Contract sprayers and growers must treat wet, steep and small fields that a tractor can't enter. They need an agricultural spraying drone that travels folded in a pickup, is filled by bucket and is back in the air within minutes.

It must fold without tools and refuse to start if anything is left unlocked. It senses the ground and obstacles ahead and behind, holds its line by satellite, shows the pilot a picture and reports the liquid left. If power fails, spraying stops. It works in dust, drizzle and pesticide at 0 to 40 °C, and is hosed down daily. Its battery must charge on the 14-cell chargers that customers own.

The maker has assembly, machining, sheet-metal, welding and plastics shops. Regional suppliers offer forgings, castings, composites, extrusions, rubber, springs, wound parts and electronics.

| Target | Value |
|---|---|
| Yearly volume | 20,000 |
| Liquid carried | 20 L, 20 kg |
| Mass with battery, tank empty | 32 kg |
| Supply | 52.2 V nominal |
| Power, hovering full | 5.5 kW |
| Hover when full, to 20% charge | at least 5 min |
| Structure in flight | twice the load of full hover |
| Level landing | twice takeoff weight |
| Spray rate | 16 L/min |
| Droplets | 50 to 500 µm, set in flight |
| Ready to fly, seen from above | within 3.0 x 3.0 m |
| Folded | within 0.85 x 1.10 m |
| Height | at most 0.80 m |
| Clear of flat ground, landing gear aside | at least 75 mm |
| Filling opening | at least 100 mm |
| Factory cost without battery | 4,000 euros |

# The design

**Four rotors inside three metres**

With 20 kg of liquid on 32 kg of aircraft, takeoff mass is 52 kg, or 510 N. I compare layouts at the 3.0 m limit, with rotor centres 1.05 diameters apart. Six rotors in a ring can be 0.97 m across and sweep 4.4 m². Four in a square can be 1.46 m and sweep 6.7 m². Four also need the fewest motors, arms and latches, which the cost aim favours. The price is that the aircraft can't hover after losing a motor. So flight control must fence off pilot, paths and houses by as far as a fall can carry, still to be worked out; strips stay unsprayed, and growers must still be asked whether small fields can bear that.

I take 1,270 mm rotors, which sweep 5.1 m². Each lifts 128 N at 1,790 rpm and 7 N m, so the four shafts take 4 x 7 x 187 = 5.25 kW. Speed controllers cap them at 2,250 rpm, against flutter; there each lifts 202 N, 1.6 times its share.

The motors drive directly. A geared motor would be smaller, but four gearboxes would need sealing against dust and chemicals. The bought 100 x 28 mm motor gives 8 N m continuously and 18 N m at peak; 2,250 rpm needs 11.1. At 59 rpm/V, a spent 46 V pack still allows 2,700 rpm unloaded.

**A frame that lets folded arms pass**

The 595 mm arms fold along the body, and their hinges stand 680 mm apart, so front and rear arms overlap. In a level frame they would collide. I slope the frame 15° up toward the nose, which puts the front hinges 128 mm above the rear ones. Rear arms fold first, front arms over them. The arms tilt 7° the other way, so that the motor mounts stand within 17 mm of one height when open.

A moulded shell would need a very large tool. Four sawn 30 x 50 x 2 mm boxes of 6061-T6, joined by corner castings, cost less. The front half is the rear half turned over, so two corner patterns serve four places. Twice the hover load is 260 N a rotor. At the front beam's rivet-nut holes that gives at most 175 N m / 3,350 mm³ = 52 N/mm², against a yield of about 240.

The corners are A356, gravity die-cast over a sand core, because wires must run through them.

**Holding an open arm**

At the hinge, 260 N x 595 mm makes 155 N m. The bushes sit 42 mm apart and carry 3.7 kN each, or 61 N/mm² on 10 x 6 mm, against their rated 80. The 10 mm pin bends with about 200 N/mm², so it is headed from cold-drawn 304 wire, which yields above 350. Its nut tightens on a shoulder and doesn't squeeze the fork.

A sprung lever hooks each arm open, two set screws take up its play, and an index plunger is the second lock. The plunger has no rest position, in which it could be left out: one hand pulls it while the other squeezes the lever and swings the arm. A Hall switch watches the hook, and flight control won't start without all four signals.

The arm is a bought carbon tube, 50 x 46 mm. Where it leaves the root sleeve it sees 123 N m / 3,480 mm³ = 35 N/mm², and at the cross-bolt holes 128 N m / 3,000 mm³ = 43, where drilled carbon laminate bears 200 or more.

**Blades at 160,000 a year**

Laid-up carbon blades would be stiffer, but at eight per aircraft the cost aim decided for moulded PA6-GF30 in this model; the mass check below overturns that. Each is moulded as a spar and then a skin, so that the thick root has no voids. Its mass lies forward against flutter. At 2,400 rpm, 7% above the cap, a blade pulls with 4.6 kN. A steel sleeve carries this into two 4 mm clamps, each with 2,300 / (12 x 4) = 48 N/mm² in its hole. The blades pivot and lie along the arm for transport.

**Liquid behind, battery ahead**

A battery on top of this tank would reach 604 + 268 = 872 mm, above the height limit, and would cover the filler. So the battery drops between the side beams ahead of the tank. The cost is trim: the liquid's weight lies 140 mm behind the middle, and emptying the tank moves about 20 x 9.81 x 0.14 / 1.315 = 21 N of lift between the rear and front pairs. Two spring catches hold the battery. A switch behind each reports over the data bus, and flight control won't start unless both are home.

The tank is blown in HDPE. Its shoulders rest above the beams and a 202 mm wide sump hangs between them. Three 30 kg load cells weigh it, and a sensor outside the wall reports an empty sump.

**Pumps that lie down**

The pumps sit under the outlet, so liquid runs into them by gravity. Hanging from the manifold, a pump would end at 178 - 137 = 41 mm above ground. Lying crosswise, they leave the rear radar as the lowest item, at 86 mm. A magnetic coupling drives each impeller through a closed can, so pesticide meets no shaft seal. The coupling holds 0.4 N m; the motor gives 0.12, and 0.3 at peak.

Pressure nozzles would need tip changes to cover the droplet range. Spinning discs change it by speed. They hang under the rear motors, 1.37 m apart, so no boom has to fold. A valve at each disc shuts without power.

**Wires, hoses and water**

At the target power, hovering draws 5,500 / 52.2 = 105 A, or 26 A an arm, on AWG10 silicone wire. The arms' wires run inside beams and arm tubes, and 8 mm bore hoses inside the rear arm tubes. Both pass the hinge on the inside of the fold, so folding slackens them. Flight control, payload and each pump have their own fuse. Flight control also has two 5 V converters on two feeds.

Boards sit in cases or housings closed by gaskets or a rubber boot. Speed controllers and modules shed heat through finned A380 cases. Radars, cameras, antennas, battery and flow meter are bought.

**What 20,000 a year pays for**

Root sleeves, latch levers, motor bases and bells, and finned cases are die-cast, with draft, and machined only at fits, faces and holes. Mounts, covers and pump casings are injection moulded with even walls and ribs. Gaskets are die-cut. The skids are bent 22 mm aluminium tube.

**Assembly and service**

Corners are bonded into the side beams, then the cross beams join the two sides. Landing gear, power box, battery cradle and load cells follow. Arms are pinned on and wired before their motor pods close. The nose electronics go in as one unit, then the tank is lowered in, and pumps, ducts and covers follow. Blades and battery come last. The filter bowl unscrews from below, and the battery lifts out by its handle.

**Check against the brief**

- Yearly volume: the processes chosen suit it, but capacity isn't shown. Machine hours, and a source for 160,000 carbon blades, are still to be worked out.
- Liquid: room for 20 L is met, as the tank holds an estimated 22 L to the brim; carrying 20 kg at 52 kg takeoff is missed, because of the next line.
- Mass, 32 kg: missed. Parts and wires add up to an estimated 35.5 kg. Until 3.5 kg is removed, a 52 kg takeoff carries only 16.5 kg of liquid. A 12 Ah battery gives at most 6.6 x (1 - 12 / 15.5) = 1.5 kg, as its case hardly shrinks; thinner castings, worked out against twice the hover load, and dearer foam-cored carbon blades must give the other 2 kg or more, and offset the longer arms and stronger disc motors below.
- Supply: met, 14 cells. Charging isn't shown: the plug and end voltage of customers' chargers must be compared with the battery's eight blades and 60 V.
- Hover power: missed with 20 kg aboard at the estimated mass, about 5.8 kW at the shafts. At 52 kg only 5% is left for losses, which will be nearer a tenth, so it is missed there too. With the mass cut, rotors must also grow to about 1,270 x 5.25 / (0.9 x 5.5) = 1,350 mm, on arms about 75 mm longer to keep the tips apart. Each then takes 7 x 1,350 / 1,270 = 7.4 N m of its motor's 8 in hover, so motor heating and hover power are to be tested.
- Hover time: 0.8 x 809 Wh / 6.5 kW, a draw that assumes the losses, gives 6 min. The 12 Ah battery at the target power gives 0.8 x 626 Wh / 5.5 kW = 5.5 min; both to be tested.
- Twice hover load: met in beams, hinge pin, bushes and arm tube as worked above, also at 55.5 kg, where the bushes see 65 N/mm², and at 52 kg on the longer arms, where they see 61 x 670 / 595 = 69; the cast corners and root sleeves, the bonded joints and the moulded mounts are to be tested.
- Landing: under a quarter of the load, a rear leg taken as a free cantilever sees about 120 N/mm² at its socket; to be tested by drop.
- Spray rate and droplets: full rate at top disc speed is missed. At 8 L/min and 14,000 rpm a disc takes 0.133 kg/s x (0.028 m)² x 1,466 = 0.15 N m, above its motor's continuous 0.1, so it needs a stronger motor, a thicker lead and a larger fuse. Rate and drop sizes are to be tested.
- Open: met, about 2.7 x 2.6 m, or 2.9 x 2.7 m with the larger rotors.
- Folded: met, about 0.74 x 0.94 m, and without tools, as levers, plungers and blades move by hand. The longer arms bring the rear hubs under the front hinges, where the room is still to be checked.
- Height: met, 0.69 m.
- Ground clearance: met, 86 mm.
- Filling opening: met, 116 mm through the strainer's mouth. A refill with a change of battery is still to be timed.
- Cost: not costed, so 4,000 euros isn't shown; parts and labour must be priced before release. Sawn beams and shared corner patterns serve it; carbon blades will raise it.
- No start if anything is unlocked: partly missed; the four arm latches and both battery catches are watched, but the index plungers are not. They spring in by themselves, yet one stuck with dirt goes unseen. Each of these four needs a switch that flight control reads, and a way for its wires through the corner.
- Sensing, positioning, picture and liquid reading: provided. Valves shut without power. Weather, chemicals and hosing: to be tested.

Two margins are thin. I estimate blade flutter in moist nylon at 2,700 rpm, and whirl of the warm, moist motor mounts from the same speed. A top speed of 2,400 rpm would leave only 12%, so speed controllers cap these rotors at 2,700 / 1.2 = 2,250 rpm, the usual margin against flutter, which leaves 1.6 times hover lift. Both need a whirl test before flight; the larger carbon rotors need their own cap, from their own whirl test. The full, warm sump may also bulge to within about 3 mm of the rear leg bolts; a tank kept full at 40 °C must show that it stays clear, or the sump must be narrowed.

Five changes are still open: the width of the fence, the plungers' switches, the mass cut, the larger rotors and the stronger disc motors. None is in the model that follows. I hold its release for all: two protect people, three alter battery, castings, blades, arms and sprayers.

design.py (build123d, millimetres) builds the pieces and their assembly, and ends with product, the parts list, where each made piece names the folder of its shop programs. Its other words: bodies: what moves as one, the first standing still; joins: how the copies of a body hold; joints: a tree, each at 0 in the pose drawn; flexible: thin and springy; stops: copies that meet at the end of a range; springs: their two ends; order: each copy with the way it comes from, and how far; show: about six seconds of the product at work; carries: the load of its use; yearly: how many are made in a year; spec: the ratings, loads, sizes and flows of such a product; drives: what moves each axis; tools: tool points with their payload; balances: it walks, flies, swims or balances; harnesses: wires and cables with their ends, holds and runs, cut to length. Part 1 of 5:

FILE: design.py
"""Folding 20 L quadcopter crop sprayer. The nose points to +y; the skids stand on z = 0."""

import math
from collections import defaultdict, namedtuple
from contextlib import contextmanager
from functools import cache

from build123d import *


ADD, CUT, PRIVATE = Mode.ADD, Mode.SUBTRACT, Mode.PRIVATE
HERE, OVER = Location(), Rot(180, 0, 0)
RIGHT, LEFT, FRONT, REAR = 1, -1, 1, -1
BOTH = (1, -1)


def sin(angle):
    return math.sin(math.radians(angle))


def cos(angle):
    return math.cos(math.radians(angle))


def tan(angle):
    return math.tan(math.radians(angle))


def four(x, y):
    return [(x, y), (-x, y), (-x, -y), (x, -y)]


def around(radius, count, first=0):
    return [(radius * cos(first + 360 * k / count), radius * sin(first + 360 * k / count)) for k in range(count)]


def swung(x, y, angle):
    return x * cos(angle) - y * sin(angle), x * sin(angle) + y * cos(angle)


def facing(origin, z, x=None):
    return Plane(origin, x_dir=x, z_dir=z).location


def point(place, x=0, y=0, z=0):
    return (place * Pos(x, y, z)).position


def way(place, x=0, y=0, z=1):
    return (point(place, x, y, z) - place.position).normalized()


# ---------------------------------------------------------------- sizes

# Centre frame: it climbs toward the nose, and its front half is its rear half turned over.
FRAME_Z, FRAME_SLOPE = 413, 15
FRAME = Pos(0, 0, FRAME_Z) * Rot(FRAME_SLOPE, 0, 0)
BEAM_W, BEAM_H, BEAM_WALL, BEAM_R = 30, 50, 2, 3  # cold-drawn to EN 754-8, the inside within 0.2
SIDE_X, SIDE_HALF = 132, 282
CROSS_Y, CROSS_RISE, CROSS_HALF = 320, 76, 100
SPIGOT_W, SPIGOT_H, SPIGOT_R, SPIGOT_LONG, SPIGOT_LEAD = 25.7, 45.7, 2, 40, 1  # bonded with epoxy, which fills the play
SPIGOT_SCREWS = [(along, across) for along in (10, 30) for across in (-12, 12)]
POWER_WAYS, POWER_WAY_D, NOSE_WAYS, NOSE_WAY_D = (-44, -15, 15, 44), 24, (-44, 15, 44), 18  # cable holes in the front beam
DUCT_HALF, DUCT_SCREWS, DUCT_SCREW_X = 165, (-140, 0, 140), -9
RIVET_NUT = (4, 6, 10)  # thread, body, length
SPIGOT_BORE, SPIGOT_BORE_R, SPIGOT_BORE_X, BUNG_DEEP, BUNG_PITCH = (16, 38.6), 4, -1.6, 16, 18  # a finger pushes the bungs in from the corner
TIE_Y, TIE_X, TIE_STEM, TIE_HIGH = DUCT_HALF + 17, 4, 5, 5

# Arms
HINGE_X, HINGE_Y, HINGE_RISE = 204, 340, 64
ARM_SWEEP, ARM_TILT, ARM_LONG, FOLD = 32.5, 7, 595, 116
TUBE_D, TUBE_WALL, TUBE_START, TUBE_END = 50, 2, 41, 480
PIN_D, BUSH_D, FORK_HALF, GAP_HALF, CORNER_HALF = 10, 12, 24, 25, 31
STOP_X, SLEEVE_END, SLEEVE_BORE, EAR_PAD = 36, 121, 50.2, 11
CROSS_BOLT_X, CROSS_BOLT_SEAT = 104, 27.2
STOP_GAP, STOP_SCREWS = 0.5, [(-31, 16), (-31, -16)]  # set screws take up the latch's play
CATCH, CATCH_D, LATCH_PIVOT, PIVOT_D, LATCH_SWING, PIN_PRESS = (24, -43), 6, (58, -41), 5, 19, 0.02  # the m6 pins add 0.01 to the press
LEVER_T, LEVER_NOSE, LEVER_TAIL, LOCK_MAGNET_X, LOCK_MAGNET = 4, -59, 72, -52, (8, 2)
LEVER_BACK, SPRING_X, SPRING_SEAT, SPRING_D, SPRING_WIRE, SPRING_FREE = -51.2, 84, -27, 10, 1.2, 32  # 25 N when shut
CORNER_WALL_Y, ANTENNA_AT = -34, (-75, 54)  # the blade tips pass the antenna at 35 mm
INDEX_R, INDEX_D, INDEX_THREAD, INDEX_LIFT, INDEX_NOSE = 17, 5, 10, 6, 6.5  # the plunger that bolts the arm open and folded
INDEX_AT = swung(INDEX_R, 0, FOLD / 2 - ARM_SWEEP)
BUNG_X, BUNG_T, BUNG_WIRES, BUNG_HOSE, BUNDLE_D, HOSE_D = (190, 425), 10, (0, 10), (0, -10), 9, 11
BUNG, BUNG_PRESS = Plane.YZ.location, 1.4

# Motor mount and motor, from the crossing of arm axis and rotor axis
POD_R, POD_LOW, MOTOR_FACE, MOUNT_WALL = 63, 36, 32, 3
NECK_END, NECK_HALF, NECK_HIGH, PEG_X, LAMP_X, LAMP_GROOVE = -180, 39, 31, -147, -187, 3.5
MOUNT_SCREWS = [(-158.5, 31.5), (-158.5, -31.5), (-130, 31.5), (-130, -31.5), (-4, 47), (-4, -47)]
HOSE_POST = (-22, -8, -6)
MOUNT_GRIP, MOTOR_BOLTS, MOTOR_BOLT_SEAT, LEAD_X = 7, around(30, 4, 45), 24, -42
DECK_RIB, DECK_RIB_R, DECK_RIB_Z, DECK_COLLAR_D, DECK_WELL_D = 3, 0.8, 13, 50, 18  # ribs under the motor, and the walls that lead them round its spigot and screws
LIMITER = (6.8, 9, MOTOR_FACE - MOTOR_BOLT_SEAT)  # takes the motor screws' preload off the plastic
BEARING_BORE, BEARING_D, BEARING_W, BEARING_Z = 17, 35, 10, (42, 72)  # bearing 6003
BEARING_SEAT = BEARING_D - 0.02  # N7
STATOR_D, STATOR_BORE, STATOR_Z, STATOR_TOP, SPIGOT_D = 100, 42, 54, 82, 44
BELL_Z, BELL_TOP, MAGNET_D, MAGNET_HIGH = 53, 97, 112, 30
SHAFT_HEAD_D, SHAFT_HEAD, SHAFT_THREAD, SHAFT_END = 22, 4, 10, 23
HUB_BOLTS, CLAMP_T, CLAMP_HALF, CLAMP_WIDE, BLADE_PIVOT = around(17, 4, 45), 4, 61, 46, 45
ROOT_D, ROOT_T, BLADE_SLEEVE_D, BLADE_SWING = 40, 12, 12, (-116, 118)
BLADE_WASHER_T, WAVE_GAP = 1, 0.6
CLAMP_GAP = ROOT_T + 2 * BLADE_WASHER_T + WAVE_GAP
BLADE_CONE, BLADE_LAND, SHANK_END, AEROFOIL_START = 0.5, 1.2, 40, 120
# Blade sections: distance from the pivot, chord, pitch, thickness. At 2,400 rpm the shank carries 4.6 kN, and 23 MPa with bending.
BLADE_ROWS = [(10, 34, 0, 11.6), (40, 40, 6, 11.6), (75, 58, 16, 11.4), (120, 86, 20, 10.6), (170, 98, 18, 9.6), (225, 95, 15.5, 8.5), (280, 88, 13.5, 7.4),
              (335, 79, 11.5, 6.3), (390, 70, 10, 5.3), (445, 60, 9, 4.4), (500, 51, 8, 3.6), (550, 41, 7.5, 2.9), (590, 24, 7, 2.4)]
# Share of the chord, and the share of the thickness there in aerofoil and shank. The mass lies well forward, against flutter
BLADE_FORM = [(0, 0, 0), (0.04, 0.56, 0.5), (0.12, 0.89, 0.8), (0.25, 1, 0.96), (0.5, 0.66, 1), (0.75, 0.24, 0.92), (0.9, 0.08, 0.66), (1, 0, 0)]
# The spar is the first shot: skin over it, least thickness, hub, its front and crest as shares of the chord, and its back at each section
BLADE_SKIN, SPAR_LEAST, SPAR_HUB, SPAR_FRONT, SPAR_BACKS = 3, 2, 18, (0.06, 0.25), (0.88, 0.88, 0.82, 0.62, 0.58, 0.54, 0.48, 0.42)

# Finned cases: room, its depth, the board's underside, the fins' tips, screw lugs, board posts, cooling pad
Case = namedtuple("Case", "long wide deep board fins lugs posts pad pad_x")
ESC_CASE = Case(100, 54, 12.3, 8.8, 27.8, four(57, 22), four(44, 21), (28, 30), -31)
LINK_CANS, CAN_HIGH = [(x, y) for x in (-5.5, 16.5, 30.5) for y in (-16.8, -5.6, 5.6, 16.8)], 12.5  # the DC link, on the board's back
CAN_ROOM, CAN_ROOM_X = (49, 48), 12.5
BOOT_CUP, BOOT_X, BOOT_DEEP, BOOT_WALL, BOOT_FLOOR, BOOT_SQUEEZE, BOOT_GRIP = (48.6, 39.4), 24.5, 16, 1.5, 2.5, 0.15, 0.2
MODULE_CASE = Case(58, 55, 9.8, 6.6, 18.8, four(36, 22), [(23, 21.5), (-23, -21.5)], (24, 24), 0)
BREATHER_D, BREATHER_Z = 1.5, 3  # in a module's lower wall: it lets the air's pressure in to the barometer
CASE_WALL, CASE_LUG, GASKET_T, GASKET_GAP, PAD_T, PAD_GAP, BOARD_T, ESC_X = 3.2, 4.8, 3, 2, 1, 0.8, 1.6, -110
ESC = facing((ESC_X, NECK_HALF + GASKET_GAP, 0), (0, 1, 0), (1, 0, 0))

# Skids: for each leg its place on the side beam, its rake, its length to the foot's corner, and where the arch ends
SKID_D, SKID_WALL, SKID_BEND, LEG_LEAN, LEG_OFFSET = 22, 1.5, 44, 6, 16
LEGS = {REAR: (-210, -32, 485.8, -215), FRONT: (212, 18, 529, 170)}
ARCH_X, ARCH_Z, SOCKET_FLOOR, SOCKET_END, SOCKET_BOLT, SOCKET_SEAT = 199, 68, 38, 86, 66, 13.8
LEG_BOLTS, PALM_T, BRACE_D, BRACE_DOWN, BRACE_GAP, TEE_SCREW = [(0, 15), (0, -15)], 5, 18, 218, 15, 32
CRUSH_SLEEVE = (6.6, 9, BEAM_W - BEAM_WALL)  # keeps the leg's bolts from denting the beam

# Tank and pumps
TANK_WALL, TANK_ROUND, TANK_DRAFT, TANK_SHOULDER = 2.5, 18, 1.5, 45
TANK_HALF, TANK_REAR, TANK_FRONT, TANK_TOP = 184, -292, -5, 604
SUMP_HALF = 101  # the sump bulges when full, and must hang clear of the rear legs' bolts
SUMP_KNEE, SUMP_FLARE = (0, -220, 280), 30  # the sump's rear wall leans back to the lowest line of the tank's floor, which drains into it
FILLER_D, FILLER_Y, FILLER_TOP, FILLER_LUG = 125, -160, 630, (617, 619.8)
FILLER_BORE, FILLER_BORE_DEEP = 120.4, 24  # cut to size after blowing
OUTLET_Y, PUMP_Z, PORT_D, PORT_PITCH, PORT_FACE, PORT_DEEP = -85, 178, 32, 1.5, 32, 13  # M32 x 1.5
PORT_SEAL_T, PORT_SEAL_GAP, PORT_NUT_T = 2, 1.7, 12
TANK_FLOOR = PUMP_Z + PORT_FACE + PORT_SEAL_GAP + PORT_NUT_T
MANIFOLD = Pos(0, OUTLET_Y, PUMP_Z)
PUMP_SCREWS, PUMP_SPLIT, PUMP_MOTOR_Z, PUMP_OUTLET, PUMP_AIM = around(29.5, 4), 35, 73, (16, 42, 28), 10  # the barb clears the tank as the pump is screwed in
PUMP_MOTOR_SIZE, ATOMIZER_MOTOR_SIZE = (50, 32, 14), (36, 42, 10)  # diameter, length, pilot
THRUST_RING, THRUST_RING_Z, THRUST_PLAY, BUSH_FLANGE_T = (4.1, 10, 3), 19.5, 0.2, 1.5
SMALL_MOTOR_BOLTS, SMALL_SHAFT_D, SPINDLE_D = [(0, 12.5), (0, -12.5)], 5, 4
CELL_HIGH, CELL_FOOT, CELL_HEAD, CELL_Y, CELL_STOP = 14, [(-50, 0), (-36, 0)], [(-8, 0), (8, 0)], -70, 0.4
SEAT_T, SEAT_SCREW_Z, SEAT_WALL = 6, 40, 4
TANK_BOSS_D, TANK_BOSS, LEVEL_LUG_X = 24, 10, 28
METER_SCREWS, METER_IN, METER_OUT, METER_AXIS = [(30, 0), (-30, 0)], 76, 94, 21

# Atomizers, measured down their own axis from the mount's underside
STALK_LEAN, STALK_LONG, STALK_SCREWS, HEAD_SCREWS = 14, 82, [(0, 22), (0, -22)], [(0, 9), (0, -9)]
SPRAYER = Pos(0, 0, -POD_LOW) * Rot(0, STALK_LEAN, 0)
STALK_T, VALVE_PLATE_T, HEAD_D, FEED_Z, FEED_X, DISC_D, DISC_Z, RING_Z = 4, 2, 54, -152, 38, 56, -190, -178
HEAD_TOP = -STALK_LONG - VALVE_PLATE_T
FEED_SCREWS, VALVE_SCREWS, RING_BORE = [(0, 30), (0, -30)], [(0, 11), (0, -11)], 38

# Battery and power box
BATTERY_W, BATTERY_D, BATTERY_H, BATTERY_HEAD, BATTERY_CATCH = 200, 140, 240, 194, 40
CATCH_BOLT_D, CATCH_THROW, CRADLE_TOP, CRADLE_ROOM, CRADLE_DRAFT, RAIL_PLAY, RAIL_HIGH = 18, 6, 160, 9.2, 0.6, 0.2, 140
BATTERY = Pos(0, 85, 335)
CRADLE_SCREWS = (35, 155)
BOX_W, BOX_D, BOX_BOARD_Z, BOX_FRONT_WALL = 188, 138, 23, 2.5
BOX_TAB, BOX_TAB_W, BOX_TAB_LONG, BOX_SCREW_X, BOX_DRAIN = 3, 110, 24, 30, (0, -40)  # a tab lies on the front beam, and one under it
BOX_H = BEAM_H + 2 * BOX_TAB
POWER_BOX = Pos(0, CROSS_Y - BEAM_W / 2 - BOX_D / 2, FRAME_Z + CROSS_RISE - BOX_H / 2)
LID, LID_SCREWS, LID_STOP_D = (BOX_W + 2, BOX_D + 2), four(89, 64), 4.6
POWER_BOARD, POWER_BOARD_Y, POWER_POSTS = (156, 88), -18, [*four(72, 38), (48, -30), (-48, -30)]  # the last two flank the battery socket
SOCKET, SOCKET_Y, SOCKET_PIN_X, SOCKET_PIN_D, BUSBAR, BUSBAR_Y = (84, 22), -30, 24, 6, (106, 7, 2), (-13, 4)

# Nose, seen from ahead with z forward: rows of z, width, height and corner radius
NOSE_STANDOFF, NOSE_RISE, COVER_WALL = 8, 17, 2.5
NOSE_LIMITER = (5.5, 8, NOSE_STANDOFF + COVER_WALL)  # passes the spigot screws' preload through the feet
NOSE = facing((0, CROSS_Y + BEAM_W / 2 + NOSE_STANDOFF, FRAME_Z + CROSS_RISE + NOSE_RISE), (0, 1, 0), (-1, 0, 0))
NOSE_ROWS = [(0, 192, 132, 36), (26, 240, 134, 36), (104, 246, 140, 39)]
COVER_ROWS = [(104, 246, 140, 39), (132, 234, 131, 39), (160, 206, 115, 37), (185, 166, 94, 32)]
NOSE_RIM, NOSE_TIP, RIM_FLANGE, COVER_SCREWS = 104, 185, 2.5, [(131, 0), (-131, 0)]
HUB_BOARD, HUB_BOARD_Z, HUB_POSTS = (196, 104), 50, [(x, y) for x in (-70, 0, 70) for y in (-47, 47)]
MODULES = {"Radio board": -64, "Avionics board": 0, "Spray board": 64}
GROMMETS, SENSOR_Z, AERIAL_X = [(45, -52), (-45, -52)], 76, 68
SENSOR_SCREWS, SENSOR_EAR = {1: [(64, 0), (-64, 0)], -1: [(34, 0), (-34, 0)]}, 4  # radar on the roof, gimbal under the floor
SENSOR_WAY_D, RADAR_GASKET_D, RADAR_GASKET_T, RADAR_GASKET_GAP = 14, 22, 1.5, 1  # the gasket lies in a seat round the roof's cable way
LENSES, STEREO_SCREWS = [(x, y + 16) for x, y in four(40, 10)], [(58, 16), (-58, 16)]
STEREO_FACE, LAMPS, LAMP_D = (102, 40), [(34, -26), (-34, -26)], 36

# Tail, seen from behind with z rearward from the rear beam
TAIL_RISE = 4
TAIL = facing((0, -CROSS_Y - BEAM_W / 2, FRAME_Z - CROSS_RISE + TAIL_RISE), (0, -1, 0), (1, 0, 0))
TAIL_ROWS = [(-26, 364, 90, 10), (37, 361, 87, 8.5), (51, 334, 66, 8.5)]
TAIL_SCREWS, METER_Y = [(48, 14), (-48, 14)], -8
RADAR_W, RADAR_H, RADAR_POD, RADAR_DROP, RADAR_SCREWS = 106, 84, 18, 50, [(12, 0), (-12, 0)]
BRACKET_T, BRACKET_W, BRACKET_START, BRACKET_END, BRACKET_DROP = 3, 44, 32, 170, 16
STAY_W, STAY_Y, STAY_SCREW_Y, STAY_EDGE = 24, -102, -126, 10  # from the manifold's centre

# Plugs on the boards: kind, place, and the net of each pin
BODY_BUS, RADAR_BUS, TAIL_BUS = ((rail, "GND", "BODY_H", "BODY_L") for rail in ("+12V", "+24V_RADAR", "+12V_TAIL"))
LAMP_LINES = ("+24V_LAMP", "LAMP")
NOSE_FEEDS = {"+FLIGHT": (0.2, 2), "+PAYLOAD": (1.2, 3), "+PUMP1": (3.1, 5), "+PUMP2": (3.1, 5)}  # amps on a spent pack, and the fuse
NOSE_SUPPLY = ("GND", "GND", "BODY_H", "BODY_L", *NOSE_FEEDS)
VIDEO = ("VIDEO_1", "VIDEO_2", "VIDEO_3", "VIDEO_4")
LOCKS = {k: ("MOTOR_H", "MOTOR_L", f"THROTTLE_{k}", "+5V", f"LOCK_{k}", "GND") for k in (1, 2, 3, 4)}
PUMPS = {k: (f"+PUMP{k}", "GND", f"PUMP_PWM{k}", f"PUMP_SPEED{k}") for k in (1, 2)}
CELLS = {k: ("+5V", f"CELL_P{k}", f"CELL_N{k}", "GND") for k in (1, 2, 3)}
BULLET_TAIL, BULLET_PITCH, SUPPLY_X, PHASE_X = 3.8, 10, 5.5, 42
LEAD_D = {"bullet": 5.3, "GH": 2.6, "PH": 3, "XH": 3.8}
CONTROLLER_PLUGS = {"J1": ("bullet", (SUPPLY_X, BULLET_PITCH), ("+BAT",)), "J2": ("bullet", (SUPPLY_X, -BULLET_PITCH), ("GND",)),
                    "J3": ("GH", (31, 6), ("MOTOR_H", "MOTOR_L", "THROTTLE")), "J4": ("PH", (31, -5), ("+12V", "AUX")), "J5": ("XH", (SUPPLY_X, 0), ("+DISC", "GND", "DISC_PWM", "DISC_SPEED")),
                    **{f"J{6 + k}": ("bullet", (PHASE_X, BULLET_PITCH * (1 - k)), (f"PHASE_{phase}",)) for k, phase in enumerate("ABC")}}
POWER_PLUGS = {**{f"J{k}": ("XT90", (x, 20), ("GND", "+BAT")) for k, x in enumerate(POWER_WAYS, 2)}, "J6": ("Micro-Fit angled", (59.5, 12), NOSE_SUPPLY)}
HUB_PLUGS = {
    "J1": ("Micro-Fit", (-19.5, -16), NOSE_SUPPLY),
    "J2": ("GH", (-54, 46), LOCKS[1]), "J3": ("GH", (54, 46), LOCKS[2]), "J4": ("GH", (-32, 46), LOCKS[3]), "J5": ("GH", (32, 46), LOCKS[4]),
    "J6": ("Micro-Fit", (-58, -16), (*PUMPS[1], *CELLS[1], "+5V", "GND", "LEVEL", None)), "J7": ("Micro-Fit", (40, -16), PUMPS[2] + CELLS[2] + TAIL_BUS + TAIL_BUS + CELLS[3]),
    "J8": ("PH", (0, 26), RADAR_BUS), "J9": ("GH", (8, -24), BODY_BUS + VIDEO), "J10": ("PH", (70, 24), BODY_BUS + LAMP_LINES * 2),
    "J11": ("U.FL", (-13, 34), ("GNSS_1", "GND")), "J12": ("U.FL", (13, 34), ("GNSS_2", "GND")),
    "J13": ("U.FL", (-78, 4), ("AERIAL_1", "GND")), "J14": ("U.FL", (78, 4), ("AERIAL_2", "GND"))}
STACK_AT, STACK_PITCH, STACK_HIGH = (0, -20), 1.27, 3.4
RADIO_SUPPLY, FLIGHT_SUPPLY, SPRAY_SUPPLY = ((rail, rail, "GND", "GND") for rail in ("+5V_RADIO", "+5V_FLIGHT", "+5V"))
MODULE_PINS = {
    "Radio board": (*RADIO_SUPPLY, "LINK_TX", "LINK_RX", *VIDEO, "GND", "GND", "AERIAL_1", "AERIAL_2", "GND", "GND"),
    "Avionics board": (*FLIGHT_SUPPLY, "GNSS_1", "GND", "LOCK_1", "LOCK_2", "LOCK_3", "LOCK_4", "LAMP_ON", "GND", "LINK_TX", "LINK_RX", "GNSS_2", "GND",
                       *(f"THROTTLE_{k}" for k in LOCKS), "MOTOR_H", "MOTOR_L", "BODY_H", "BODY_L"),
    "Spray board": (*SPRAY_SUPPLY, "PUMP_PWM1", "PUMP_PWM2", "PUMP_SPEED1", "PUMP_SPEED2", "LEVEL", "GND", "BODY_H", "BODY_L", "GND", "GND", *(net for k in CELLS for net in CELLS[k][1:3]))}

ARMS = {"rear right": (RIGHT, REAR, -22), "rear left": (LEFT, REAR, -69), "front right": (RIGHT, FRONT, -16), "front left": (LEFT, FRONT, -27)}  # side, end, rotor angle


def arm_place(side, end):
    """On the hinge pin: x along the arm, z up."""
    heading = math.degrees(math.atan2(end * sin(ARM_SWEEP), side * cos(ARM_SWEEP)))
    return Pos(side * HINGE_X, end * HINGE_Y, FRAME_Z + end * HINGE_RISE) * Rot(0, 0, heading) * Rot(0, end * ARM_TILT, 0)


def hinge_place(side, end):
    """The same, turned so that the arm folds toward +y."""
    return arm_place(side, end) * (OVER if side == end else HERE)


def corner_place(side, end):
    return hinge_place(side, end) * Rot(0, 0, ARM_SWEEP)


def corner_seat(side, end, at):
    """On the corner's face that is up in front and down behind: z outward."""
    return corner_place(side, end) * Pos(*at, -side * CORNER_HALF) * (OVER if side == RIGHT else HERE)


def motor_place(side, end):
    return arm_place(side, end) * Pos(ARM_LONG, 0, 0)


def cross_place(end):
    return Pos(0, end * CROSS_Y, FRAME_Z + end * CROSS_RISE)


def socket_place(side, end):
    """On the side beam's outer face: z outward, y up the leg."""
    along, rake = LEGS[end][:2]
    return facing(point(FRAME, side * (SIDE_X + BEAM_W / 2), along), (side, 0, 0), (0, side * cos(rake), side * sin(rake)))


def tee_place(side):
    return socket_place(side, FRONT) * LEG * Pos(0, 0, BRACE_DOWN)


def pump_place(side):
    """On the manifold's side face: z outward, y along the outlet."""
    return MANIFOLD * facing((side * PORT_FACE, 0, 0), (side, 0, 0), (0, side * sin(PUMP_AIM), side * cos(PUMP_AIM)))


def nose_wall(up, x=0):
    """On the nose housing's roof (1) or floor (-1): z outward."""
    (z0, _, h0, _), (z1, _, h1, _) = NOSE_ROWS[1:]
    slope = (h1 - h0) / 2 / (z1 - z0)
    return facing((x, up * (h0 / 2 + slope * (SENSOR_Z - z0)), SENSOR_Z), (0, up, -slope), (-up, 0, 0))


LEG = facing((0, 0, LEG_OFFSET), (0, -cos(LEG_LEAN), sin(LEG_LEAN)), (1, 0, 0))  # in the leg socket: z down the leg
BRANCH = facing((0, 0, 0), (0, -1, 0), (1, 0, 0))  # in the tee: z along the brace
BRACE = Pos(0, *tuple(tee_place(RIGHT).position)[1:])
BRACE_ENDS = [BRACE.inverse() * tee_place(side) * BRANCH for side in BOTH]
ON_HINGE = Rot(0, 0, -ARM_SWEEP)  # in the corner
CROSS_SPIGOT = corner_place(RIGHT, REAR).inverse() * cross_place(REAR) * facing((CROSS_HALF, 0, 0), (-1, 0, 0), (0, -1, 0))
SIDE_SPIGOT = corner_place(RIGHT, REAR).inverse() * FRAME * facing((SIDE_X, -SIDE_HALF, 0), (0, 1, 0), (1, 0, 0))
LOCK_SCREW_Z, LOCK_GAP = 16, 3  # the sensor's nose reaches between the lever's cheeks, and faces the magnet
LOCK_SENSOR = Pos(0, CORNER_WALL_Y, 0) * Rot(-1, 0, 0) * facing((LATCH_PIVOT[0] + LOCK_MAGNET_X, 0, LOCK_SCREW_Z), (0, -1, 0), (1, 0, 0))  # from the hinge pin
LOCK_LEAD, LOCK_NECK = Pos(0, -9), 6.2
SIDE_CELLS = {side: FRAME * Pos(side * SIDE_X, CELL_Y, BEAM_H / 2) * Rot(0, 0, 90) for side in BOTH}
REAR_CELL = cross_place(REAR) * Pos(0, 0, BEAM_H / 2)
SIDE_SEATS = {side: SIDE_CELLS[side] * Pos(0, 0, CELL_HIGH) * Rot(0, 0, -90 * side) for side in BOTH}
REAR_SEAT = REAR_CELL * Pos(0, 0, CELL_HIGH)
SEAT_FLANK = facing((22 + 26 * sin(30), 0, SEAT_T + 26 * cos(30)), (cos(30), 0, -sin(30)), (0, 1, 0))  # in a side seat: where the tank's flank lies
SEAT_BACK = facing((0, TANK_REAR + CROSS_Y, SEAT_SCREW_Z), (0, -1, 0), (1, 0, 0))
TANK_NUTS, ON_BOSS = [*(SIDE_SEATS[side] * SEAT_FLANK for side in BOTH), REAR_SEAT * SEAT_BACK], Pos(0, 0, TANK_BOSS)
TANK_PLUG = facing((56, TANK_REAR + 56 * tan(TANK_DRAFT), 493), (tan(TANK_DRAFT), -1, 0))
SUMP_SLOPE = facing((0, OUTLET_Y - 42, TANK_FLOOR), (tan(TANK_DRAFT), -sin(30), -cos(30)), (0, -cos(30), sin(30)))
STAY_NUT = Pos(point(SUMP_SLOPE, 82)) * facing((0, 0, 0), (0, -sin(30), -cos(30)), (0, -cos(30), sin(30)))
LEVEL_SENSOR = SUMP_SLOPE * Pos(38, -30, 0)
LEVEL_NUT = LEVEL_SENSOR * Pos(LEVEL_LUG_X, 0)
TANK = Pos(0, OUTLET_Y, TANK_FLOOR)
FILLER = Pos(0, FILLER_Y, FILLER_TOP)


# ---------------------------------------------------------------- sketches and features

def outline(*corners):
    """A sketch through corners (x, y) or (x, y, radius)."""
    area = sum(a[0] * b[1] - a[1] * b[0] for a, b in zip(corners, corners[1:] + corners[:1]))
    with BuildSketch() as sketch:
        Polygon(*[c[:2] for c in corners[::1 if area > 0 else -1]], align=None)
        for x, y, radius in (c for c in corners if len(c) == 3):
            fillet(sketch.vertices().sort_by_distance((x, y, 0))[0], radius)
    return sketch.sketch


def oblong(long, wide, radius=0, at=((0, 0),)):
    with BuildSketch() as sketch:
        with Locations(*at):
            RectangleRounded(long, wide, radius) if radius else Rectangle(long, wide)
    return sketch.sketch


def spokes(inner, outer, wide, count, first=0, radius=0):
    """Bars from one radius to another, evenly spaced."""
    with BuildSketch() as sketch:
        with PolarLocations((inner + outer) / 2, count, first):
            RectangleRounded(outer - inner, wide, radius) if radius else Rectangle(outer - inner, wide)
    return sketch.sketch


def hexagon(flats, at=((0, 0),)):
    with BuildSketch() as sketch:
        with Locations(*at):
            RegularPolygon(flats / 2, 6, major_radius=False)
    return sketch.sketch


def pad(sketch, start, end, draft=0, on=HERE, mode=ADD):
    """Extrudes a sketch from one height to another; draft narrows it on the way."""
    solids = [extrude(face, abs(end - start), dir=(0, 0, 1), mode=PRIVATE).solid() for face in sketch.faces()]
    if draft:
        solids = [solid.draft(solid.faces().sort_by(Axis.Z)[1:-1], Plane.XY, draft) for solid in solids]
    add([on * Pos(0, 0, start) * (solid if end > start else solid.mirror(Plane.XY)) for solid in solids], mode=mode)


def rod(d, start, end, at=((0, 0),), draft=0, on=HERE, mode=ADD):
    """Round bosses or holes, d across at the start."""
    section = outline((0, start), (d / 2, start), (d / 2 - abs(end - start) * tan(draft), end), (0, end))
    solid = revolve(Plane.XZ * section, Axis.Z, mode=PRIVATE)
    add([on * Pos(x, y) * solid for x, y in at], mode=mode)


def turned(*profile, on=HERE, mode=ADD):
    """Revolves corners (radius, z) or (radius, z, fillet) about z."""
    add(on * revolve(Plane.XZ * outline(*profile), Axis.Z, mode=PRIVATE), mode=mode)


def lofted(rows, inset=0, ruled=True, mode=ADD):
    """A body through rounded sections (z, width, height, radius)."""
    loft([Pos(0, 0, z) * oblong(w - 2 * inset, h - 2 * inset, r - inset) for z, w, h, r in rows], ruled=ruled, mode=mode)


ALONG_X, ALONG_Y = Plane.YZ.location, Plane.ZX.location  # sketches in (y, z) and in (z, x)
PITCH = {3: 0.5, 4: 0.7, 5: 0.8, 6: 1, 8: 1.25, 10: 1.5, 12: 1.75, PORT_D: PORT_PITCH}
# A drilled hole goes down the z of its place. kind: drill, ream, tap or flat; thread: its length in a blind hole.
Bore = namedtuple("Bore", "place d deep kind thread", defaults=("drill", 0))


def drilled(bores):
    for place, d, deep, kind, thread in bores:
        if thread:
            core = (d - PITCH[d]) / 2
            turned((0, 0), (d / 2, 0), (d / 2, -thread), (core, -thread), (core, 0.6 * core - deep), (0, -deep), on=place, mode=CUT)
        else:
            rod(d, 0, -deep, on=place, mode=CUT)


# ---------------------------------------------------------------- frame and skids

def beam_face(normal, x, across=0):
    """On a face of a beam that lies along x."""
    y, z = normal
    return facing((x, y * BEAM_W / 2 if y else across, z * BEAM_H / 2 if z else across), (0, y, z))


def spigot_screws(half, outward):
    return [beam_face((outward, 0), end * (half - along), across) for end in BOTH for along, across in SPIGOT_SCREWS]


def side_beam_place(side):
    return FRAME * Pos(side * SIDE_X, 0, 0) * Rot(0, 0, 90)


SIDE_BEAM_NUTS = {side: [*(beam_face((0, 1), x) for x in (*(CELL_Y + x for x, _ in CELL_FOOT), *CRADLE_SCREWS)),
                         *(beam_face((0, -1), x, -side * DUCT_SCREW_X) for x in DUCT_SCREWS)] for side in BOTH}
CROSS_BEAM_NUTS = {FRONT: [beam_face((0, up), side * BOX_SCREW_X) for up in BOTH for side in BOTH],
                   REAR: [*(beam_face((0, 1), x) for x, _ in CELL_FOOT), *(beam_face((-1, 0), x, z + TAIL_RISE) for x, z in TAIL_SCREWS),
                          *(beam_face((-1, 0), x, z + METER_Y + TAIL_RISE) for x, z in METER_SCREWS)]}


def side_beam_bores(side):
    legs = [side_beam_place(side).inverse() * socket_place(side, end) * Pos(x, y) for end in BOTH for x, y in LEG_BOLTS]
    return [*(Bore(place, 5.5, 6) for place in spigot_screws(SIDE_HALF, -side)),
            *(bore for place in legs for bore in (Bore(place, 6.6, 6), Bore(place * Pos(0, 0, -BEAM_W) * OVER, CRUSH_SLEEVE[1] + 0.2, 7))),
            *(Bore(place, RIVET_NUT[1], 6) for place in SIDE_BEAM_NUTS[side]),
            *(Bore(beam_face((0, -1), end * TIE_Y, -side * TIE_X), TIE_STEM, 5) for end in BOTH)]


def cross_beam_bores(end):
    bores = [*(Bore(place, 5.5, 6) for place in spigot_screws(CROSS_HALF, end)), *(Bore(place, RIVET_NUT[1], 6) for place in CROSS_BEAM_NUTS[end])]
    if end == FRONT:
        bores += [*(Bore(beam_face((-1, 0), x), POWER_WAY_D, 11) for x in POWER_WAYS), *(Bore(beam_face((1, 0), x), NOSE_WAY_D, 9) for x in NOSE_WAYS)]
    return bores


def beam(half, bores):
    with BuildPart() as part:
        pad(oblong(BEAM_W, BEAM_H, BEAM_R), -half, half, on=ALONG_X)
        pad(oblong(BEAM_W - 2 * BEAM_WALL, BEAM_H - 2 * BEAM_WALL, BEAM_R - BEAM_WALL), -half, half, on=ALONG_X, mode=CUT)
        drilled(bores)
    return part.part


def make_right_beam():
    return beam(SIDE_HALF, side_beam_bores(RIGHT))


def make_left_beam():
    return beam(SIDE_HALF, side_beam_bores(LEFT))


def make_front_beam():
    return beam(CROSS_HALF, cross_beam_bores(FRONT))


def make_rear_beam():
    return beam(CROSS_HALF, cross_beam_bores(REAR))


def spigot_bung(holes):
    """Closed round the laid wires by its slits, which shut as it is pushed into the spigot."""
    wide, high = (size + BUNG_PRESS for size in SPIGOT_BORE)
    with BuildPart() as part:
        for up in BOTH:
            pad(oblong(wide, high, SPIGOT_BORE_R), 0, up * BUNG_T / 2, 2)
            for y, d in holes:
                rod(d, 0, up * BUNG_T / 2, [(0, y)], -1, mode=CUT)
                pad(oblong(wide, 0.8, at=[(wide / 2, y)]), 0, up * BUNG_T / 2, -1, mode=CUT)
    return part.part


def make_beam_bung():
    return spigot_bung([(0, BUNDLE_D)])


def make_front_bung():
    return spigot_bung([(BUNG_PITCH / 2, BUNDLE_D), (0, 1.5), (-BUNG_PITCH / 2, BUNDLE_D)])


def beam_bung_place(side, end):
    return side_beam_place(side) * BUNG * Pos(-side * SPIGOT_BORE_X, 0, end * (SIDE_HALF - BUNG_DEEP))


def front_bung_place(side):
    return cross_place(FRONT) * BUNG * Pos(SPIGOT_BORE_X, 0, side * (CROSS_HALF - BUNG_DEEP))


def by_hinge(x, y, *radius, fold=0):
    """A point of the arm's root, in the corner's plan."""
    return (*swung(x, y, fold - ARM_SWEEP), *radius)


@cache
def corner_block():
    plan = outline((-114, 0), (-100, 0, 6), by_hinge(-5, CORNER_WALL_Y, 6), by_hinge(STOP_X + 1.6, CORNER_WALL_Y), by_hinge(STOP_X + 1.6, -22), (26, 12, 9),
                   by_hinge(30, 14.2, 4, fold=FOLD), by_hinge(46, 14.2, 3, fold=FOLD), (-50, 48, 4), (-50, 82), (-92, 82), (-92, 40, 3), (-114, 40))
    with BuildPart() as part:
        for up in BOTH:
            pad(plan, 0, up * CORNER_HALF, 1)
        for shoulder in (CROSS_SPIGOT, SIDE_SPIGOT):
            split(bisect_by=Plane(shoulder), keep=Keep.BOTTOM)
    return part.part


@cache
def corner_chamber():
    """The room for the sleeve's fork and the slack of the wires."""
    with BuildPart() as part:
        pad(outline((70, -44.5), by_hinge(STOP_X, -28), by_hinge(-5, -28.5), (-100, 4.8), (-110, 4.8), (-110, 35.5), (-87.5, 35.5, 7), (-87.5, 90), (70, 90)), -GAP_HALF - 0.6, GAP_HALF + 0.6)
        for up in BOTH:
            rod(2 * EAR_PAD - 2, up * (GAP_HALF - 1), up * (GAP_HALF + 1), draft=-15, mode=CUT)
        for shoulder in (CROSS_SPIGOT, SIDE_SPIGOT):
            split(bisect_by=Plane(shoulder).offset(-4.6), keep=Keep.BOTTOM)
    return part.part


def hose_window(mode):
    pad(outline((-24, -19, 5), (24, -19, 5), (25, 0), (24, 4), (-24, 4), (-25, 0)), -8, 12, on=facing((-63, -12.4, 0), (-sin(18.5), -cos(18.5), 0), (cos(18.5), -sin(18.5), 0)), mode=mode)


def spigot_bore(shoulder, mode):
    pad(oblong(*SPIGOT_BORE, SPIGOT_BORE_R, [(SPIGOT_BORE_X, 0)]), SPIGOT_LONG + 2, -6, on=shoulder, mode=mode)


@cache
def corner_casting():
    pockets = [outline((-92, 4, 2), (-24, -19, 4), (-18, 4, 4), (-40, 13, 4), (-64, 13, 3), (-68, 32, 3), (-92, 32, 3)),
               outline((-39, 19, 3), (-17, 10, 3), (-16, 41, 3), (-39, 41, 3))]
    spigot, taper = oblong(SPIGOT_W + 2.2, SPIGOT_H + 2.2, 3), (SPIGOT_LEAD + 1.1) / tan(30)
    with BuildPart() as part:
        add(corner_block())
        for shoulder in (CROSS_SPIGOT, SIDE_SPIGOT):
            pad(spigot, -1, SPIGOT_LONG - taper, on=shoulder)
            pad(spigot, SPIGOT_LONG - taper, SPIGOT_LONG, 30, shoulder)
            spigot_bore(shoulder, CUT)
        for up in BOTH:
            pad(oblong(14, 19, 6, [(CATCH[0], CATCH[1] + 2.5)]), 0, up * 5, 2, ON_HINGE)
            for pocket in pockets:
                pad(pocket, up * (CORNER_HALF + 0.5), up * (CORNER_HALF - 1.5), 8, mode=CUT)
        add(corner_chamber(), mode=CUT)
        hose_window(CUT)
    return part.part


CORNER_BORES = [Bore(Pos(0, 0, CORNER_HALF), PIN_D, 2 * CORNER_HALF + 5, "ream"), Bore(ON_HINGE * Pos(*CATCH, 5), CATCH_D - PIN_PRESS, 14, "ream"),
                Bore(Pos(*ANTENNA_AT, -CORNER_HALF) * OVER, 12, 20, "tap"),  # the antenna's stud in front, a drain behind
                Bore(Pos(*INDEX_AT, -CORNER_HALF) * OVER, INDEX_THREAD, 18, "tap"),
                Bore(ON_HINGE * LOCK_SENSOR, 3, 10, "tap"), Bore(ON_HINGE * LOCK_SENSOR * LOCK_LEAD, 6, 8),
                *(Bore(shoulder * facing((SPIGOT_W / 2, across, along), (1, 0, 0)), 5, 13, "tap")
                  for shoulder in (CROSS_SPIGOT, SIDE_SPIGOT) for along, across in SPIGOT_SCREWS)]


@cache
def make_right_corner():
    """Cast over a core so that the wires run through it; a forging could not be hollow"""
    with BuildPart() as part:
        add(corner_casting())
        for shoulder in (CROSS_SPIGOT, SIDE_SPIGOT):
            pad(oblong(BEAM_W, BEAM_H) - oblong(SPIGOT_W, SPIGOT_H, SPIGOT_R), 0, SPIGOT_LONG + 1, on=shoulder, mode=CUT)
        rod(2 * EAR_PAD, -GAP_HALF, GAP_HALF, mode=CUT)
        pad(oblong(4, 30, at=[(STOP_X - STOP_GAP + 2, -28)]), -40, 40, on=ON_HINGE, mode=CUT)
        drilled(CORNER_BORES)
    return part.part


def make_left_corner():
    with BuildPart() as part:
        mirror(make_right_corner(), Plane.XY)
    return part.part


SOCKET_BACK, SOCKET_PULL = facing((0, -30, 0), (0, cos(2), sin(2))), Rot(-LEG_LEAN, 0, 0)
SOCKET_BORES = [Bore(LEG * Pos(0, 0, SOCKET_END), SKID_D + 0.2, SOCKET_END - SOCKET_FLOOR, "flat"),
                *(Bore(LEG * facing((s * 16, 0, SOCKET_BOLT), (s, 0, 0)), 11, 16 - SOCKET_SEAT, "flat") for s in BOTH),
                Bore(LEG * facing((SOCKET_SEAT, 0, SOCKET_BOLT), (1, 0, 0)), 5.3, 32), *(Bore(Pos(x, y, PALM_T), 6.6, 7) for x, y in LEG_BOLTS)]


@cache
def leg_socket_casting():
    with BuildPart() as part:
        pad(outline((-17, -18.6, 2), (17, -18.6, 2), (17, 17, 16), (-17, 17, 16)), 28, SOCKET_FLOOR, 2, LEG)
        split(bisect_by=Plane(SOCKET_BACK), keep=Keep.BOTTOM)
        rod(30.5, SOCKET_FLOOR - 1, SOCKET_END, draft=0.8, on=LEG * Rot(0, 0, 45))
        rod(SKID_D - 0.4, SOCKET_END, SOCKET_FLOOR + 0.5, draft=1.3, on=LEG, mode=CUT)
        with BuildPart():
            pad(outline((-15, -36), (15, -36), (15, 24, 10), (-15, 24, 10)), -4, 17, 1.5, SOCKET_PULL)
            split(bisect_by=Plane.XY)
            split(bisect_by=Plane(SOCKET_BACK))
            pad(oblong(23, 80), 21, PALM_T, 2.5, mode=CUT)
            pad(outline((-30, 20), (12, PALM_T), (30, PALM_T), (30, 25), (-30, 25)), -20, 20, on=ALONG_X, mode=CUT)
    return part.part


def make_leg_socket():
    with BuildPart() as part:
        add(leg_socket_casting())
        drilled(SOCKET_BORES)
    return part.part


def make_crush_sleeve():
    return ring(*CRUSH_SLEEVE)


def skid_place(side):
    return Pos(side * ARCH_X, 0, ARCH_Z)


def skid_leg(side, end):
    return skid_place(side).inverse() * socket_place(side, end) * LEG


def skid_corners(side):
    rear, front = ([point(skid_leg(side, end), z=SOCKET_FLOOR + 0.5), point(skid_leg(side, end), z=LEGS[end][2]), Vector(0, LEGS[end][3], 0)] for end in (REAR, FRONT))
    return rear + front[::-1]


def skid_bores(side):
    return [*(Bore(skid_leg(side, end) * facing((SKID_D / 2, 0, SOCKET_BOLT), (1, 0, 0)), 5.5, SKID_D + 4) for end in BOTH),
            Bore(skid_leg(side, FRONT) * facing((0, SKID_D / 2, BRACE_DOWN), (0, 1, 0)), 3.3, 5)]


def bent_tube(d, corners, start, bores):
    with BuildPart() as part:
        with BuildLine() as path:
            FilletPolyline(*corners, radius=SKID_BEND)
        with BuildSketch(Plane(start * Rot(0, 0, 45))):
            Circle(d / 2)
            Circle(d / 2 - SKID_WALL, mode=CUT)
        sweep(path=path.wire())
        drilled(bores)
    return part.part


def skid(side):
    return bent_tube(SKID_D, skid_corners(side), skid_leg(side, REAR) * Pos(0, 0, SOCKET_FLOOR + 0.5), skid_bores(side))


def make_right_skid():
    return skid(RIGHT)


def make_left_skid():
    return skid(LEFT)


BRACE_CORNERS = [point(end, z=z) for end, zs in zip(BRACE_ENDS, ((BRACE_GAP + 0.1, 60), (60, BRACE_GAP + 0.1))) for z in zs]
BRACE_BORES = [Bore(end * facing((BRACE_D / 2, 0, TEE_SCREW), (1, 0, 0)), 3.3, 5) for end in BRACE_ENDS]
TEE_SCREWS = [facing((0, 14.7, 0), (0, 1, 0)), BRANCH * facing((12.25, 0, TEE_SCREW), (1, 0, 0))]
TEE_BORES = [Bore(place, 4.5, 7) for place in TEE_SCREWS]


def make_leg_brace():
    return bent_tube(BRACE_D, BRACE_CORNERS, BRACE_ENDS[0] * Pos(0, 0, BRACE_GAP + 0.1), BRACE_BORES)


def tee_bore(mode):
    turned((0, -24), (11.35, -24), (11.1, 0), (11.35, 24), (0, 24), mode=mode)


def make_leg_tee(bores=TEE_BORES):
    with BuildPart() as part:
        turned((0, -24), (13.8, -24), (14.7, 0), (13.8, 24), (0, 24))
        rod(25.4, 0, 44, draft=1, on=BRANCH)
        tee_bore(CUT)
        rod(BRACE_D - 2, BRACE_GAP, 0, draft=1, on=BRANCH, mode=CUT)
        rod(BRACE_D + 0.7, 44, BRACE_GAP, draft=0.55, on=BRANCH, mode=CUT)
        drilled(bores)
    return part.part


DUCT_SECTION = [(-14, 0), (-14, -1.5), (-5, -1.5), (-5, -15), (13, -15), (13, 0), (11.5, 0), (11.5, -13.5), (-3.5, -13.5), (-3.5, 0)]
DUCT_BORES = [Bore(Pos(x, DUCT_SCREW_X, 0), 4.5, 4) for x in DUCT_SCREWS]


def make_cable_duct():
    with BuildPart() as part:
        pad(outline(*DUCT_SECTION), -DUCT_HALF, DUCT_HALF, on=ALONG_X)
        drilled(DUCT_BORES)
    return part.part


# ---------------------------------------------------------------- arm hinge and latch

SLEEVE_BORES = [Bore(Pos(0, 0, FORK_HALF), BUSH_D, 2 * FORK_HALF + 6, "ream"), Bore(Pos(*LATCH_PIVOT, 6), PIVOT_D - PIN_PRESS, 15, "ream"),
                *(Bore(ALONG_X * Pos(y, z, STOP_X) * OVER, 6, 12, "tap") for y, z in STOP_SCREWS),
                *(Bore(turn * Pos(*swung(INDEX_R, 0, half * FOLD / 2), FORK_HALF), INDEX_D + 0.5, 11) for turn in (HERE, OVER) for half in BOTH),
                *(Bore(facing((CROSS_BOLT_X, 0, up * 29), (0, 0, up)), 11, 29 - CROSS_BOLT_SEAT, "flat") for up in BOTH),
                Bore(Pos(CROSS_BOLT_X, 0, CROSS_BOLT_SEAT), 5.2, 58),
                Bore(facing((SPRING_X, -29, 0), (0, -1, 0)), SPRING_D + 0.5, 29 + SPRING_SEAT, "flat")]


@cache
def root_sleeve_casting():
    with BuildPart() as part:
        # fork; its ears flare into the barrel's wall
        pad(outline((STOP_X, -20.5), (STOP_X, 20.5), (5, 20, 7), (-13, 7, 12.5), (-13, -7, 12.5), (5, -20, 7)), -26, 26)
        rod(58, STOP_X, -14, draft=1.5, on=ALONG_X, mode=Mode.INTERSECT)
        pad(outline((25.2, STOP_X), (-25.2, STOP_X), (-24.4, -14), (24.4, -14)), -22, 22, on=ALONG_Y, mode=Mode.INTERSECT)
        pad(outline((17, STOP_X), (-17, STOP_X), (-18.2, -14), (18.2, -14)), -22, 22, on=ALONG_Y, mode=CUT)
        # barrel, stop flange and latch lug
        rod(58, STOP_X, SLEEVE_END, draft=0.6, on=ALONG_X)
        pad(oblong(25, 46, 5, [(-25.5, 0)]), STOP_X, STOP_X + 6, 2, ALONG_X)
        with BuildPart():
            pad(oblong(25, 10, 1.5, [(LEVER_BACK + 12.7, 0)]), STOP_X, LATCH_PIVOT[0] + 7, 0.8, ALONG_X)
            split(bisect_by=Plane((LATCH_PIVOT[0], LATCH_PIVOT[1] - 7.5, 0), z_dir=(sin(25), -cos(25), 0)), keep=Keep.BOTTOM)
        rod(SLEEVE_BORE - 0.6, SLEEVE_END, TUBE_START + 0.4, draft=0.9, on=ALONG_X, mode=CUT)
        pad(oblong(17, 4.4, 2, [(-39.5, 0)]), STOP_X, STOP_X + 14, 2.5, ALONG_X, CUT)
        pad(outline((54, -29.1, 2), (66, -28.8), (66, -36), (54, -35.2, 2)), -6, 6, mode=CUT)
        pad(oblong(42, 33, 14), STOP_X - 0.5, TUBE_START + 1, 5, ALONG_X, CUT)
    return part.part


def make_root_sleeve():
    with BuildPart() as part:
        add(root_sleeve_casting())
        rod(SLEEVE_BORE, TUBE_START, SLEEVE_END, on=ALONG_X, mode=CUT)
        for up in BOTH:
            pad(oblong(60, 40, at=[(STOP_X - 30, 0)]), up * FORK_HALF, up * 30, mode=CUT)
        drilled(SLEEVE_BORES)
    return part.part


PIN_HEAD_D, PIN_HEAD, PIN_LONG, PIN_FIT, PIN_THREAD, PIN_KEY = 17, 5, 77, 9.97, 8, 6
PIN_SHANK = 2 * CORNER_HALF + 0.3  # the nut draws its washer solid on the pin's shoulder, and leaves ears and fork free
PIN_NECK_D, PIN_NECK = 7.2, 1.5  # the thread runs out inside the washer
PIN_SHOULDER_D, PIN_LEAD = 9.5, 0.6  # a chamfer leads the shank into ears and bushes


def make_hinge_pin():
    with BuildPart() as part:
        turned((0, PIN_HEAD), (PIN_HEAD_D / 2 - 1, PIN_HEAD), (PIN_HEAD_D / 2, PIN_HEAD - 1), (PIN_HEAD_D / 2, 0), (PIN_FIT / 2, 0), (PIN_FIT / 2, PIN_LEAD - PIN_SHANK),
               (PIN_SHOULDER_D / 2, -PIN_SHANK), (PIN_NECK_D / 2, -PIN_SHANK), (PIN_NECK_D / 2, -PIN_SHANK - PIN_NECK),
               (PIN_THREAD / 2, -PIN_SHANK - PIN_NECK), (PIN_THREAD / 2, -PIN_LONG), (0, -PIN_LONG))
        pad(hexagon(PIN_KEY), PIN_HEAD, PIN_HEAD - 3.5, mode=CUT)
    return part.part


LEVER_BORES = [Bore(Pos(0, 0, 11), PIVOT_D + 0.1, 25, "ream")]
LEVER_WEB = LEVER_BACK - LATCH_PIVOT[1]

LOCK_MAGNET_SEAT = LEVER_WEB - LOCK_MAGNET[1] - 0.3


def make_latch_lever(bores=LEVER_BORES):
    """About its pivot. Both cheeks hook behind the catch pin, whose pull draws them in; the nose rides over the pin at 45 degrees."""
    hook, throat = (pin - pivot - CATCH_D / 2 for pin, pivot in zip(CATCH, LATCH_PIVOT))
    back, throat = LEVER_WEB - LEVER_T, throat - 0.5
    side = outline((LEVER_NOSE, back), (LEVER_TAIL, back), (LEVER_TAIL - 0.2, LEVER_WEB + 1), (12, LEVER_WEB + 7, 10), (6, 5.5, 3), (-6, 5.5, 3), (-12, -4, 3), (hook + 9, throat, 1),
                   (hook + 0.07, throat, 1), (hook - 0.17, 3.5, 0.5), (hook - 5, 3.5, 1), (LEVER_NOSE + 0.1, back + 1.5))
    with BuildPart() as part:
        pad(side, -11, 11)
        pad(outline((back, -10.3), (back, 10.3), (7, 9.9), (7, -9.9)), LEVER_NOSE - 1, LEVER_TAIL + 1, on=ALONG_X, mode=Mode.INTERSECT)
        pad(outline((LEVER_WEB, -5.3), (LEVER_WEB, 5.3), (7, 5.9), (7, -5.9)), LEVER_NOSE - 1, LEVER_TAIL + 1, on=ALONG_X, mode=CUT)
        rod(SPRING_D - 2 * SPRING_WIRE - 0.6, LEVER_WEB, LEVER_WEB + 4, [(0, SPRING_X - LATCH_PIVOT[0])], 5, ALONG_Y)
        rod(LOCK_MAGNET[0] + 0.15, LOCK_MAGNET_SEAT, LEVER_WEB, [(0, LOCK_MAGNET_X)], -3, ALONG_Y, CUT)
        drilled(bores)
    return part.part


def make_latch_spring():
    return ring(SPRING_D - 2 * SPRING_WIRE, SPRING_D, SPRING_SEAT - LEVER_BACK)


def make_arm_tube():
    with BuildPart() as part:
        rod(TUBE_D, TUBE_START, TUBE_END, on=ALONG_X)
        rod(TUBE_D - 2 * TUBE_WALL, TUBE_START, TUBE_END, on=ALONG_X, mode=CUT)
        rod(5.2, -30, 30, [(CROSS_BOLT_X, 0)], mode=CUT)
        rod(6.2, -30, 30, [(ARM_LONG + PEG_X, 0)], mode=CUT)
        rod(9, -30, 0, [(ARM_LONG + LAMP_X, 0)], mode=CUT)
    return part.part


def make_arm_bung():
    """Grips the wires in the tube, and lets the hose slide."""
    with BuildPart() as part:
        rod(TUBE_D - 2 * TUBE_WALL + BUNG_PRESS, 0, BUNG_T)
        rod(BUNDLE_D, 0, BUNG_T, [BUNG_WIRES], mode=CUT)
        rod(HOSE_D + 2, 0, BUNG_T, [BUNG_HOSE], mode=CUT)
    return part.part


# ---------------------------------------------------------------- motor mount and speed controller

@cache
def mount_body(up, inset=0):
    """Pod and neck of the upper (1) or lower (-1) half, lying on its parting face."""
    r, low = POD_R - inset, -bool(inset)
    if up > 0:
        shoulder = [(r - 0.7, 18, 30), (r - 3.5, MOTOR_FACE - inset), (0, MOTOR_FACE - inset)]
    else:
        shoulder = [(r - 1.5, POD_LOW - inset, 20 - inset), (0, POD_LOW - inset)]
    half, high = NECK_HALF - inset, NECK_HIGH - inset
    with BuildPart() as part:
        pad(outline((-half, low), (half, low), (half - 0.4 * bool(inset), high, 1), (0.8 - half, high, 18 - inset)), NECK_END - 5, -20, on=ALONG_X)
        split(bisect_by=Plane((NECK_END + inset, 0, 0), z_dir=(cos(1.5), 0, -sin(1.5))))
        turned((0, low), (r, low), *shoulder)
    return part.part


def mount_wells(up, mode):
    if up < 0:
        rod(7.8, MOUNT_GRIP, 40, MOUNT_SCREWS, -0.6, mode=mode)
        rod(6.6, BEAM_WALL - HOSE_POST[2], 40, [HOSE_POST[:2]], -0.6, mode=mode)
    else:
        pad(hexagon(7.9, MOUNT_SCREWS), 40, MOUNT_GRIP, 0.6, mode=mode)


def esc_pilots(mode):
    rod(2.3, 0, -GASKET_GAP - 9.7, [(x, y) for x, y in ESC_CASE.lugs if y < 0], on=ESC, mode=mode)


def mount_half(up):
    tube_end, bosses = TUBE_END - ARM_LONG, [ESC_X + x for x, y in ESC_CASE.lugs if y < 0]
    with BuildPart() as part:
        add(mount_body(up))
        with BuildPart(mode=CUT) as room:
            add(mount_body(up, MOUNT_WALL))
            # saddles for the tube, its stop, and ribs that carry the thrust into them
            for x, wide in ((NECK_END + 7, 2.6), (PEG_X, 2.6), (tube_end - 0.5, 4)):
                pad(oblong(wide, 90, at=[(x, 0)]), 34, -2, 0.55, mode=CUT)
            pad(oblong(228, DECK_RIB, at=[(-59, 17), (-59, -17)]), 34, DECK_RIB_Z if up > 0 else 21, 0.6, mode=CUT)
            rod(12.4, -2, 36, MOUNT_SCREWS, -0.6, mode=CUT)
            pad(oblong(6.1, 14, 2, [(x, NECK_HALF - 6.5) for x in bosses]), 34, 18, 0.6, mode=CUT)
            if up > 0:
                rod(DECK_COLLAR_D, DECK_RIB_Z, 33, draft=-0.6, mode=CUT)
                rod(DECK_WELL_D, DECK_RIB_Z, 33, MOTOR_BOLTS, -0.6, mode=CUT)
                pad(oblong(DECK_RIB, 2 * POD_R, at=[(x, 0) for x, y in MOTOR_BOLTS if y > 0]), 34, DECK_RIB_Z, 0.6, mode=CUT)
                fillet(room.edges().group_by(Axis.Z)[-1], DECK_RIB_R)
            else:
                rod(8.5, 23, 35, STALK_SCREWS, -1, mode=CUT)
                rod(10.6, -HOSE_POST[2], 35, [HOSE_POST[:2]], -0.6, mode=CUT)
        rod(TUBE_D + 0.1, NECK_END - 1, tube_end, on=ALONG_X, mode=CUT)
        rod(TUBE_D - 2 * TUBE_WALL, tube_end, tube_end + 3, on=ALONG_X, mode=CUT)
        rod(6.1, 29, 23, [(PEG_X, 0)], 1)
        pad(outline((-1, -111), (20, -110, 3), (20, -61, 3), (-1, -60)), 30, 41, on=ALONG_Y, mode=CUT)  # window to the speed controller
        mount_wells(up, CUT)
        rod(4.6, 0, MOUNT_GRIP, MOUNT_SCREWS, 0.6, mode=CUT)
        esc_pilots(CUT)
        pad(oblong(3.6, 10, 1.5, [(x, NECK_HALF - 8.5) for x in bosses]), NECK_HIGH - 2.5, POD_LOW, -2, mode=CUT)  # so that the bosses don't sink
        if up > 0:
            rod(SPIGOT_D + 0.2, MOTOR_FACE, 12, draft=-1, mode=CUT)
            rod(17, MOTOR_FACE, 27, [(LEAD_X, 0)], -1, mode=CUT)
            rod(LIMITER[1] + 0.05, MOTOR_FACE, 20, MOTOR_BOLTS, -0.6, mode=CUT)
            rod(12.6, MOTOR_BOLT_SEAT, 12, MOTOR_BOLTS, -1, mode=CUT)
        else:
            rod(12, 37, 30, [(0, 0), (36, 26)], -1, mode=CUT)
            rod(18, 37, 25, [(40, 0)], -1, mode=CUT)
            rod(3.3, 37, 20, STALK_SCREWS, mode=CUT)
            rod(TIE_STEM, -HOSE_POST[2], 7 - HOSE_POST[2], [HOSE_POST[:2]], mode=CUT)
    return part.part


def make_upper_mount():
    return mount_half(1)


def make_lower_mount():
    with BuildPart() as part:
        mirror(mount_half(-1), Plane.XY)
    return part.part


def case_lugs(case):
    return oblong(11, 10, 4.5, [(x - math.copysign(0.5, x), y) for x, y in case.lugs]) + oblong(2 * case.lugs[0][0], 10, at=[(0, y) for _, y in case.lugs[1:3]])
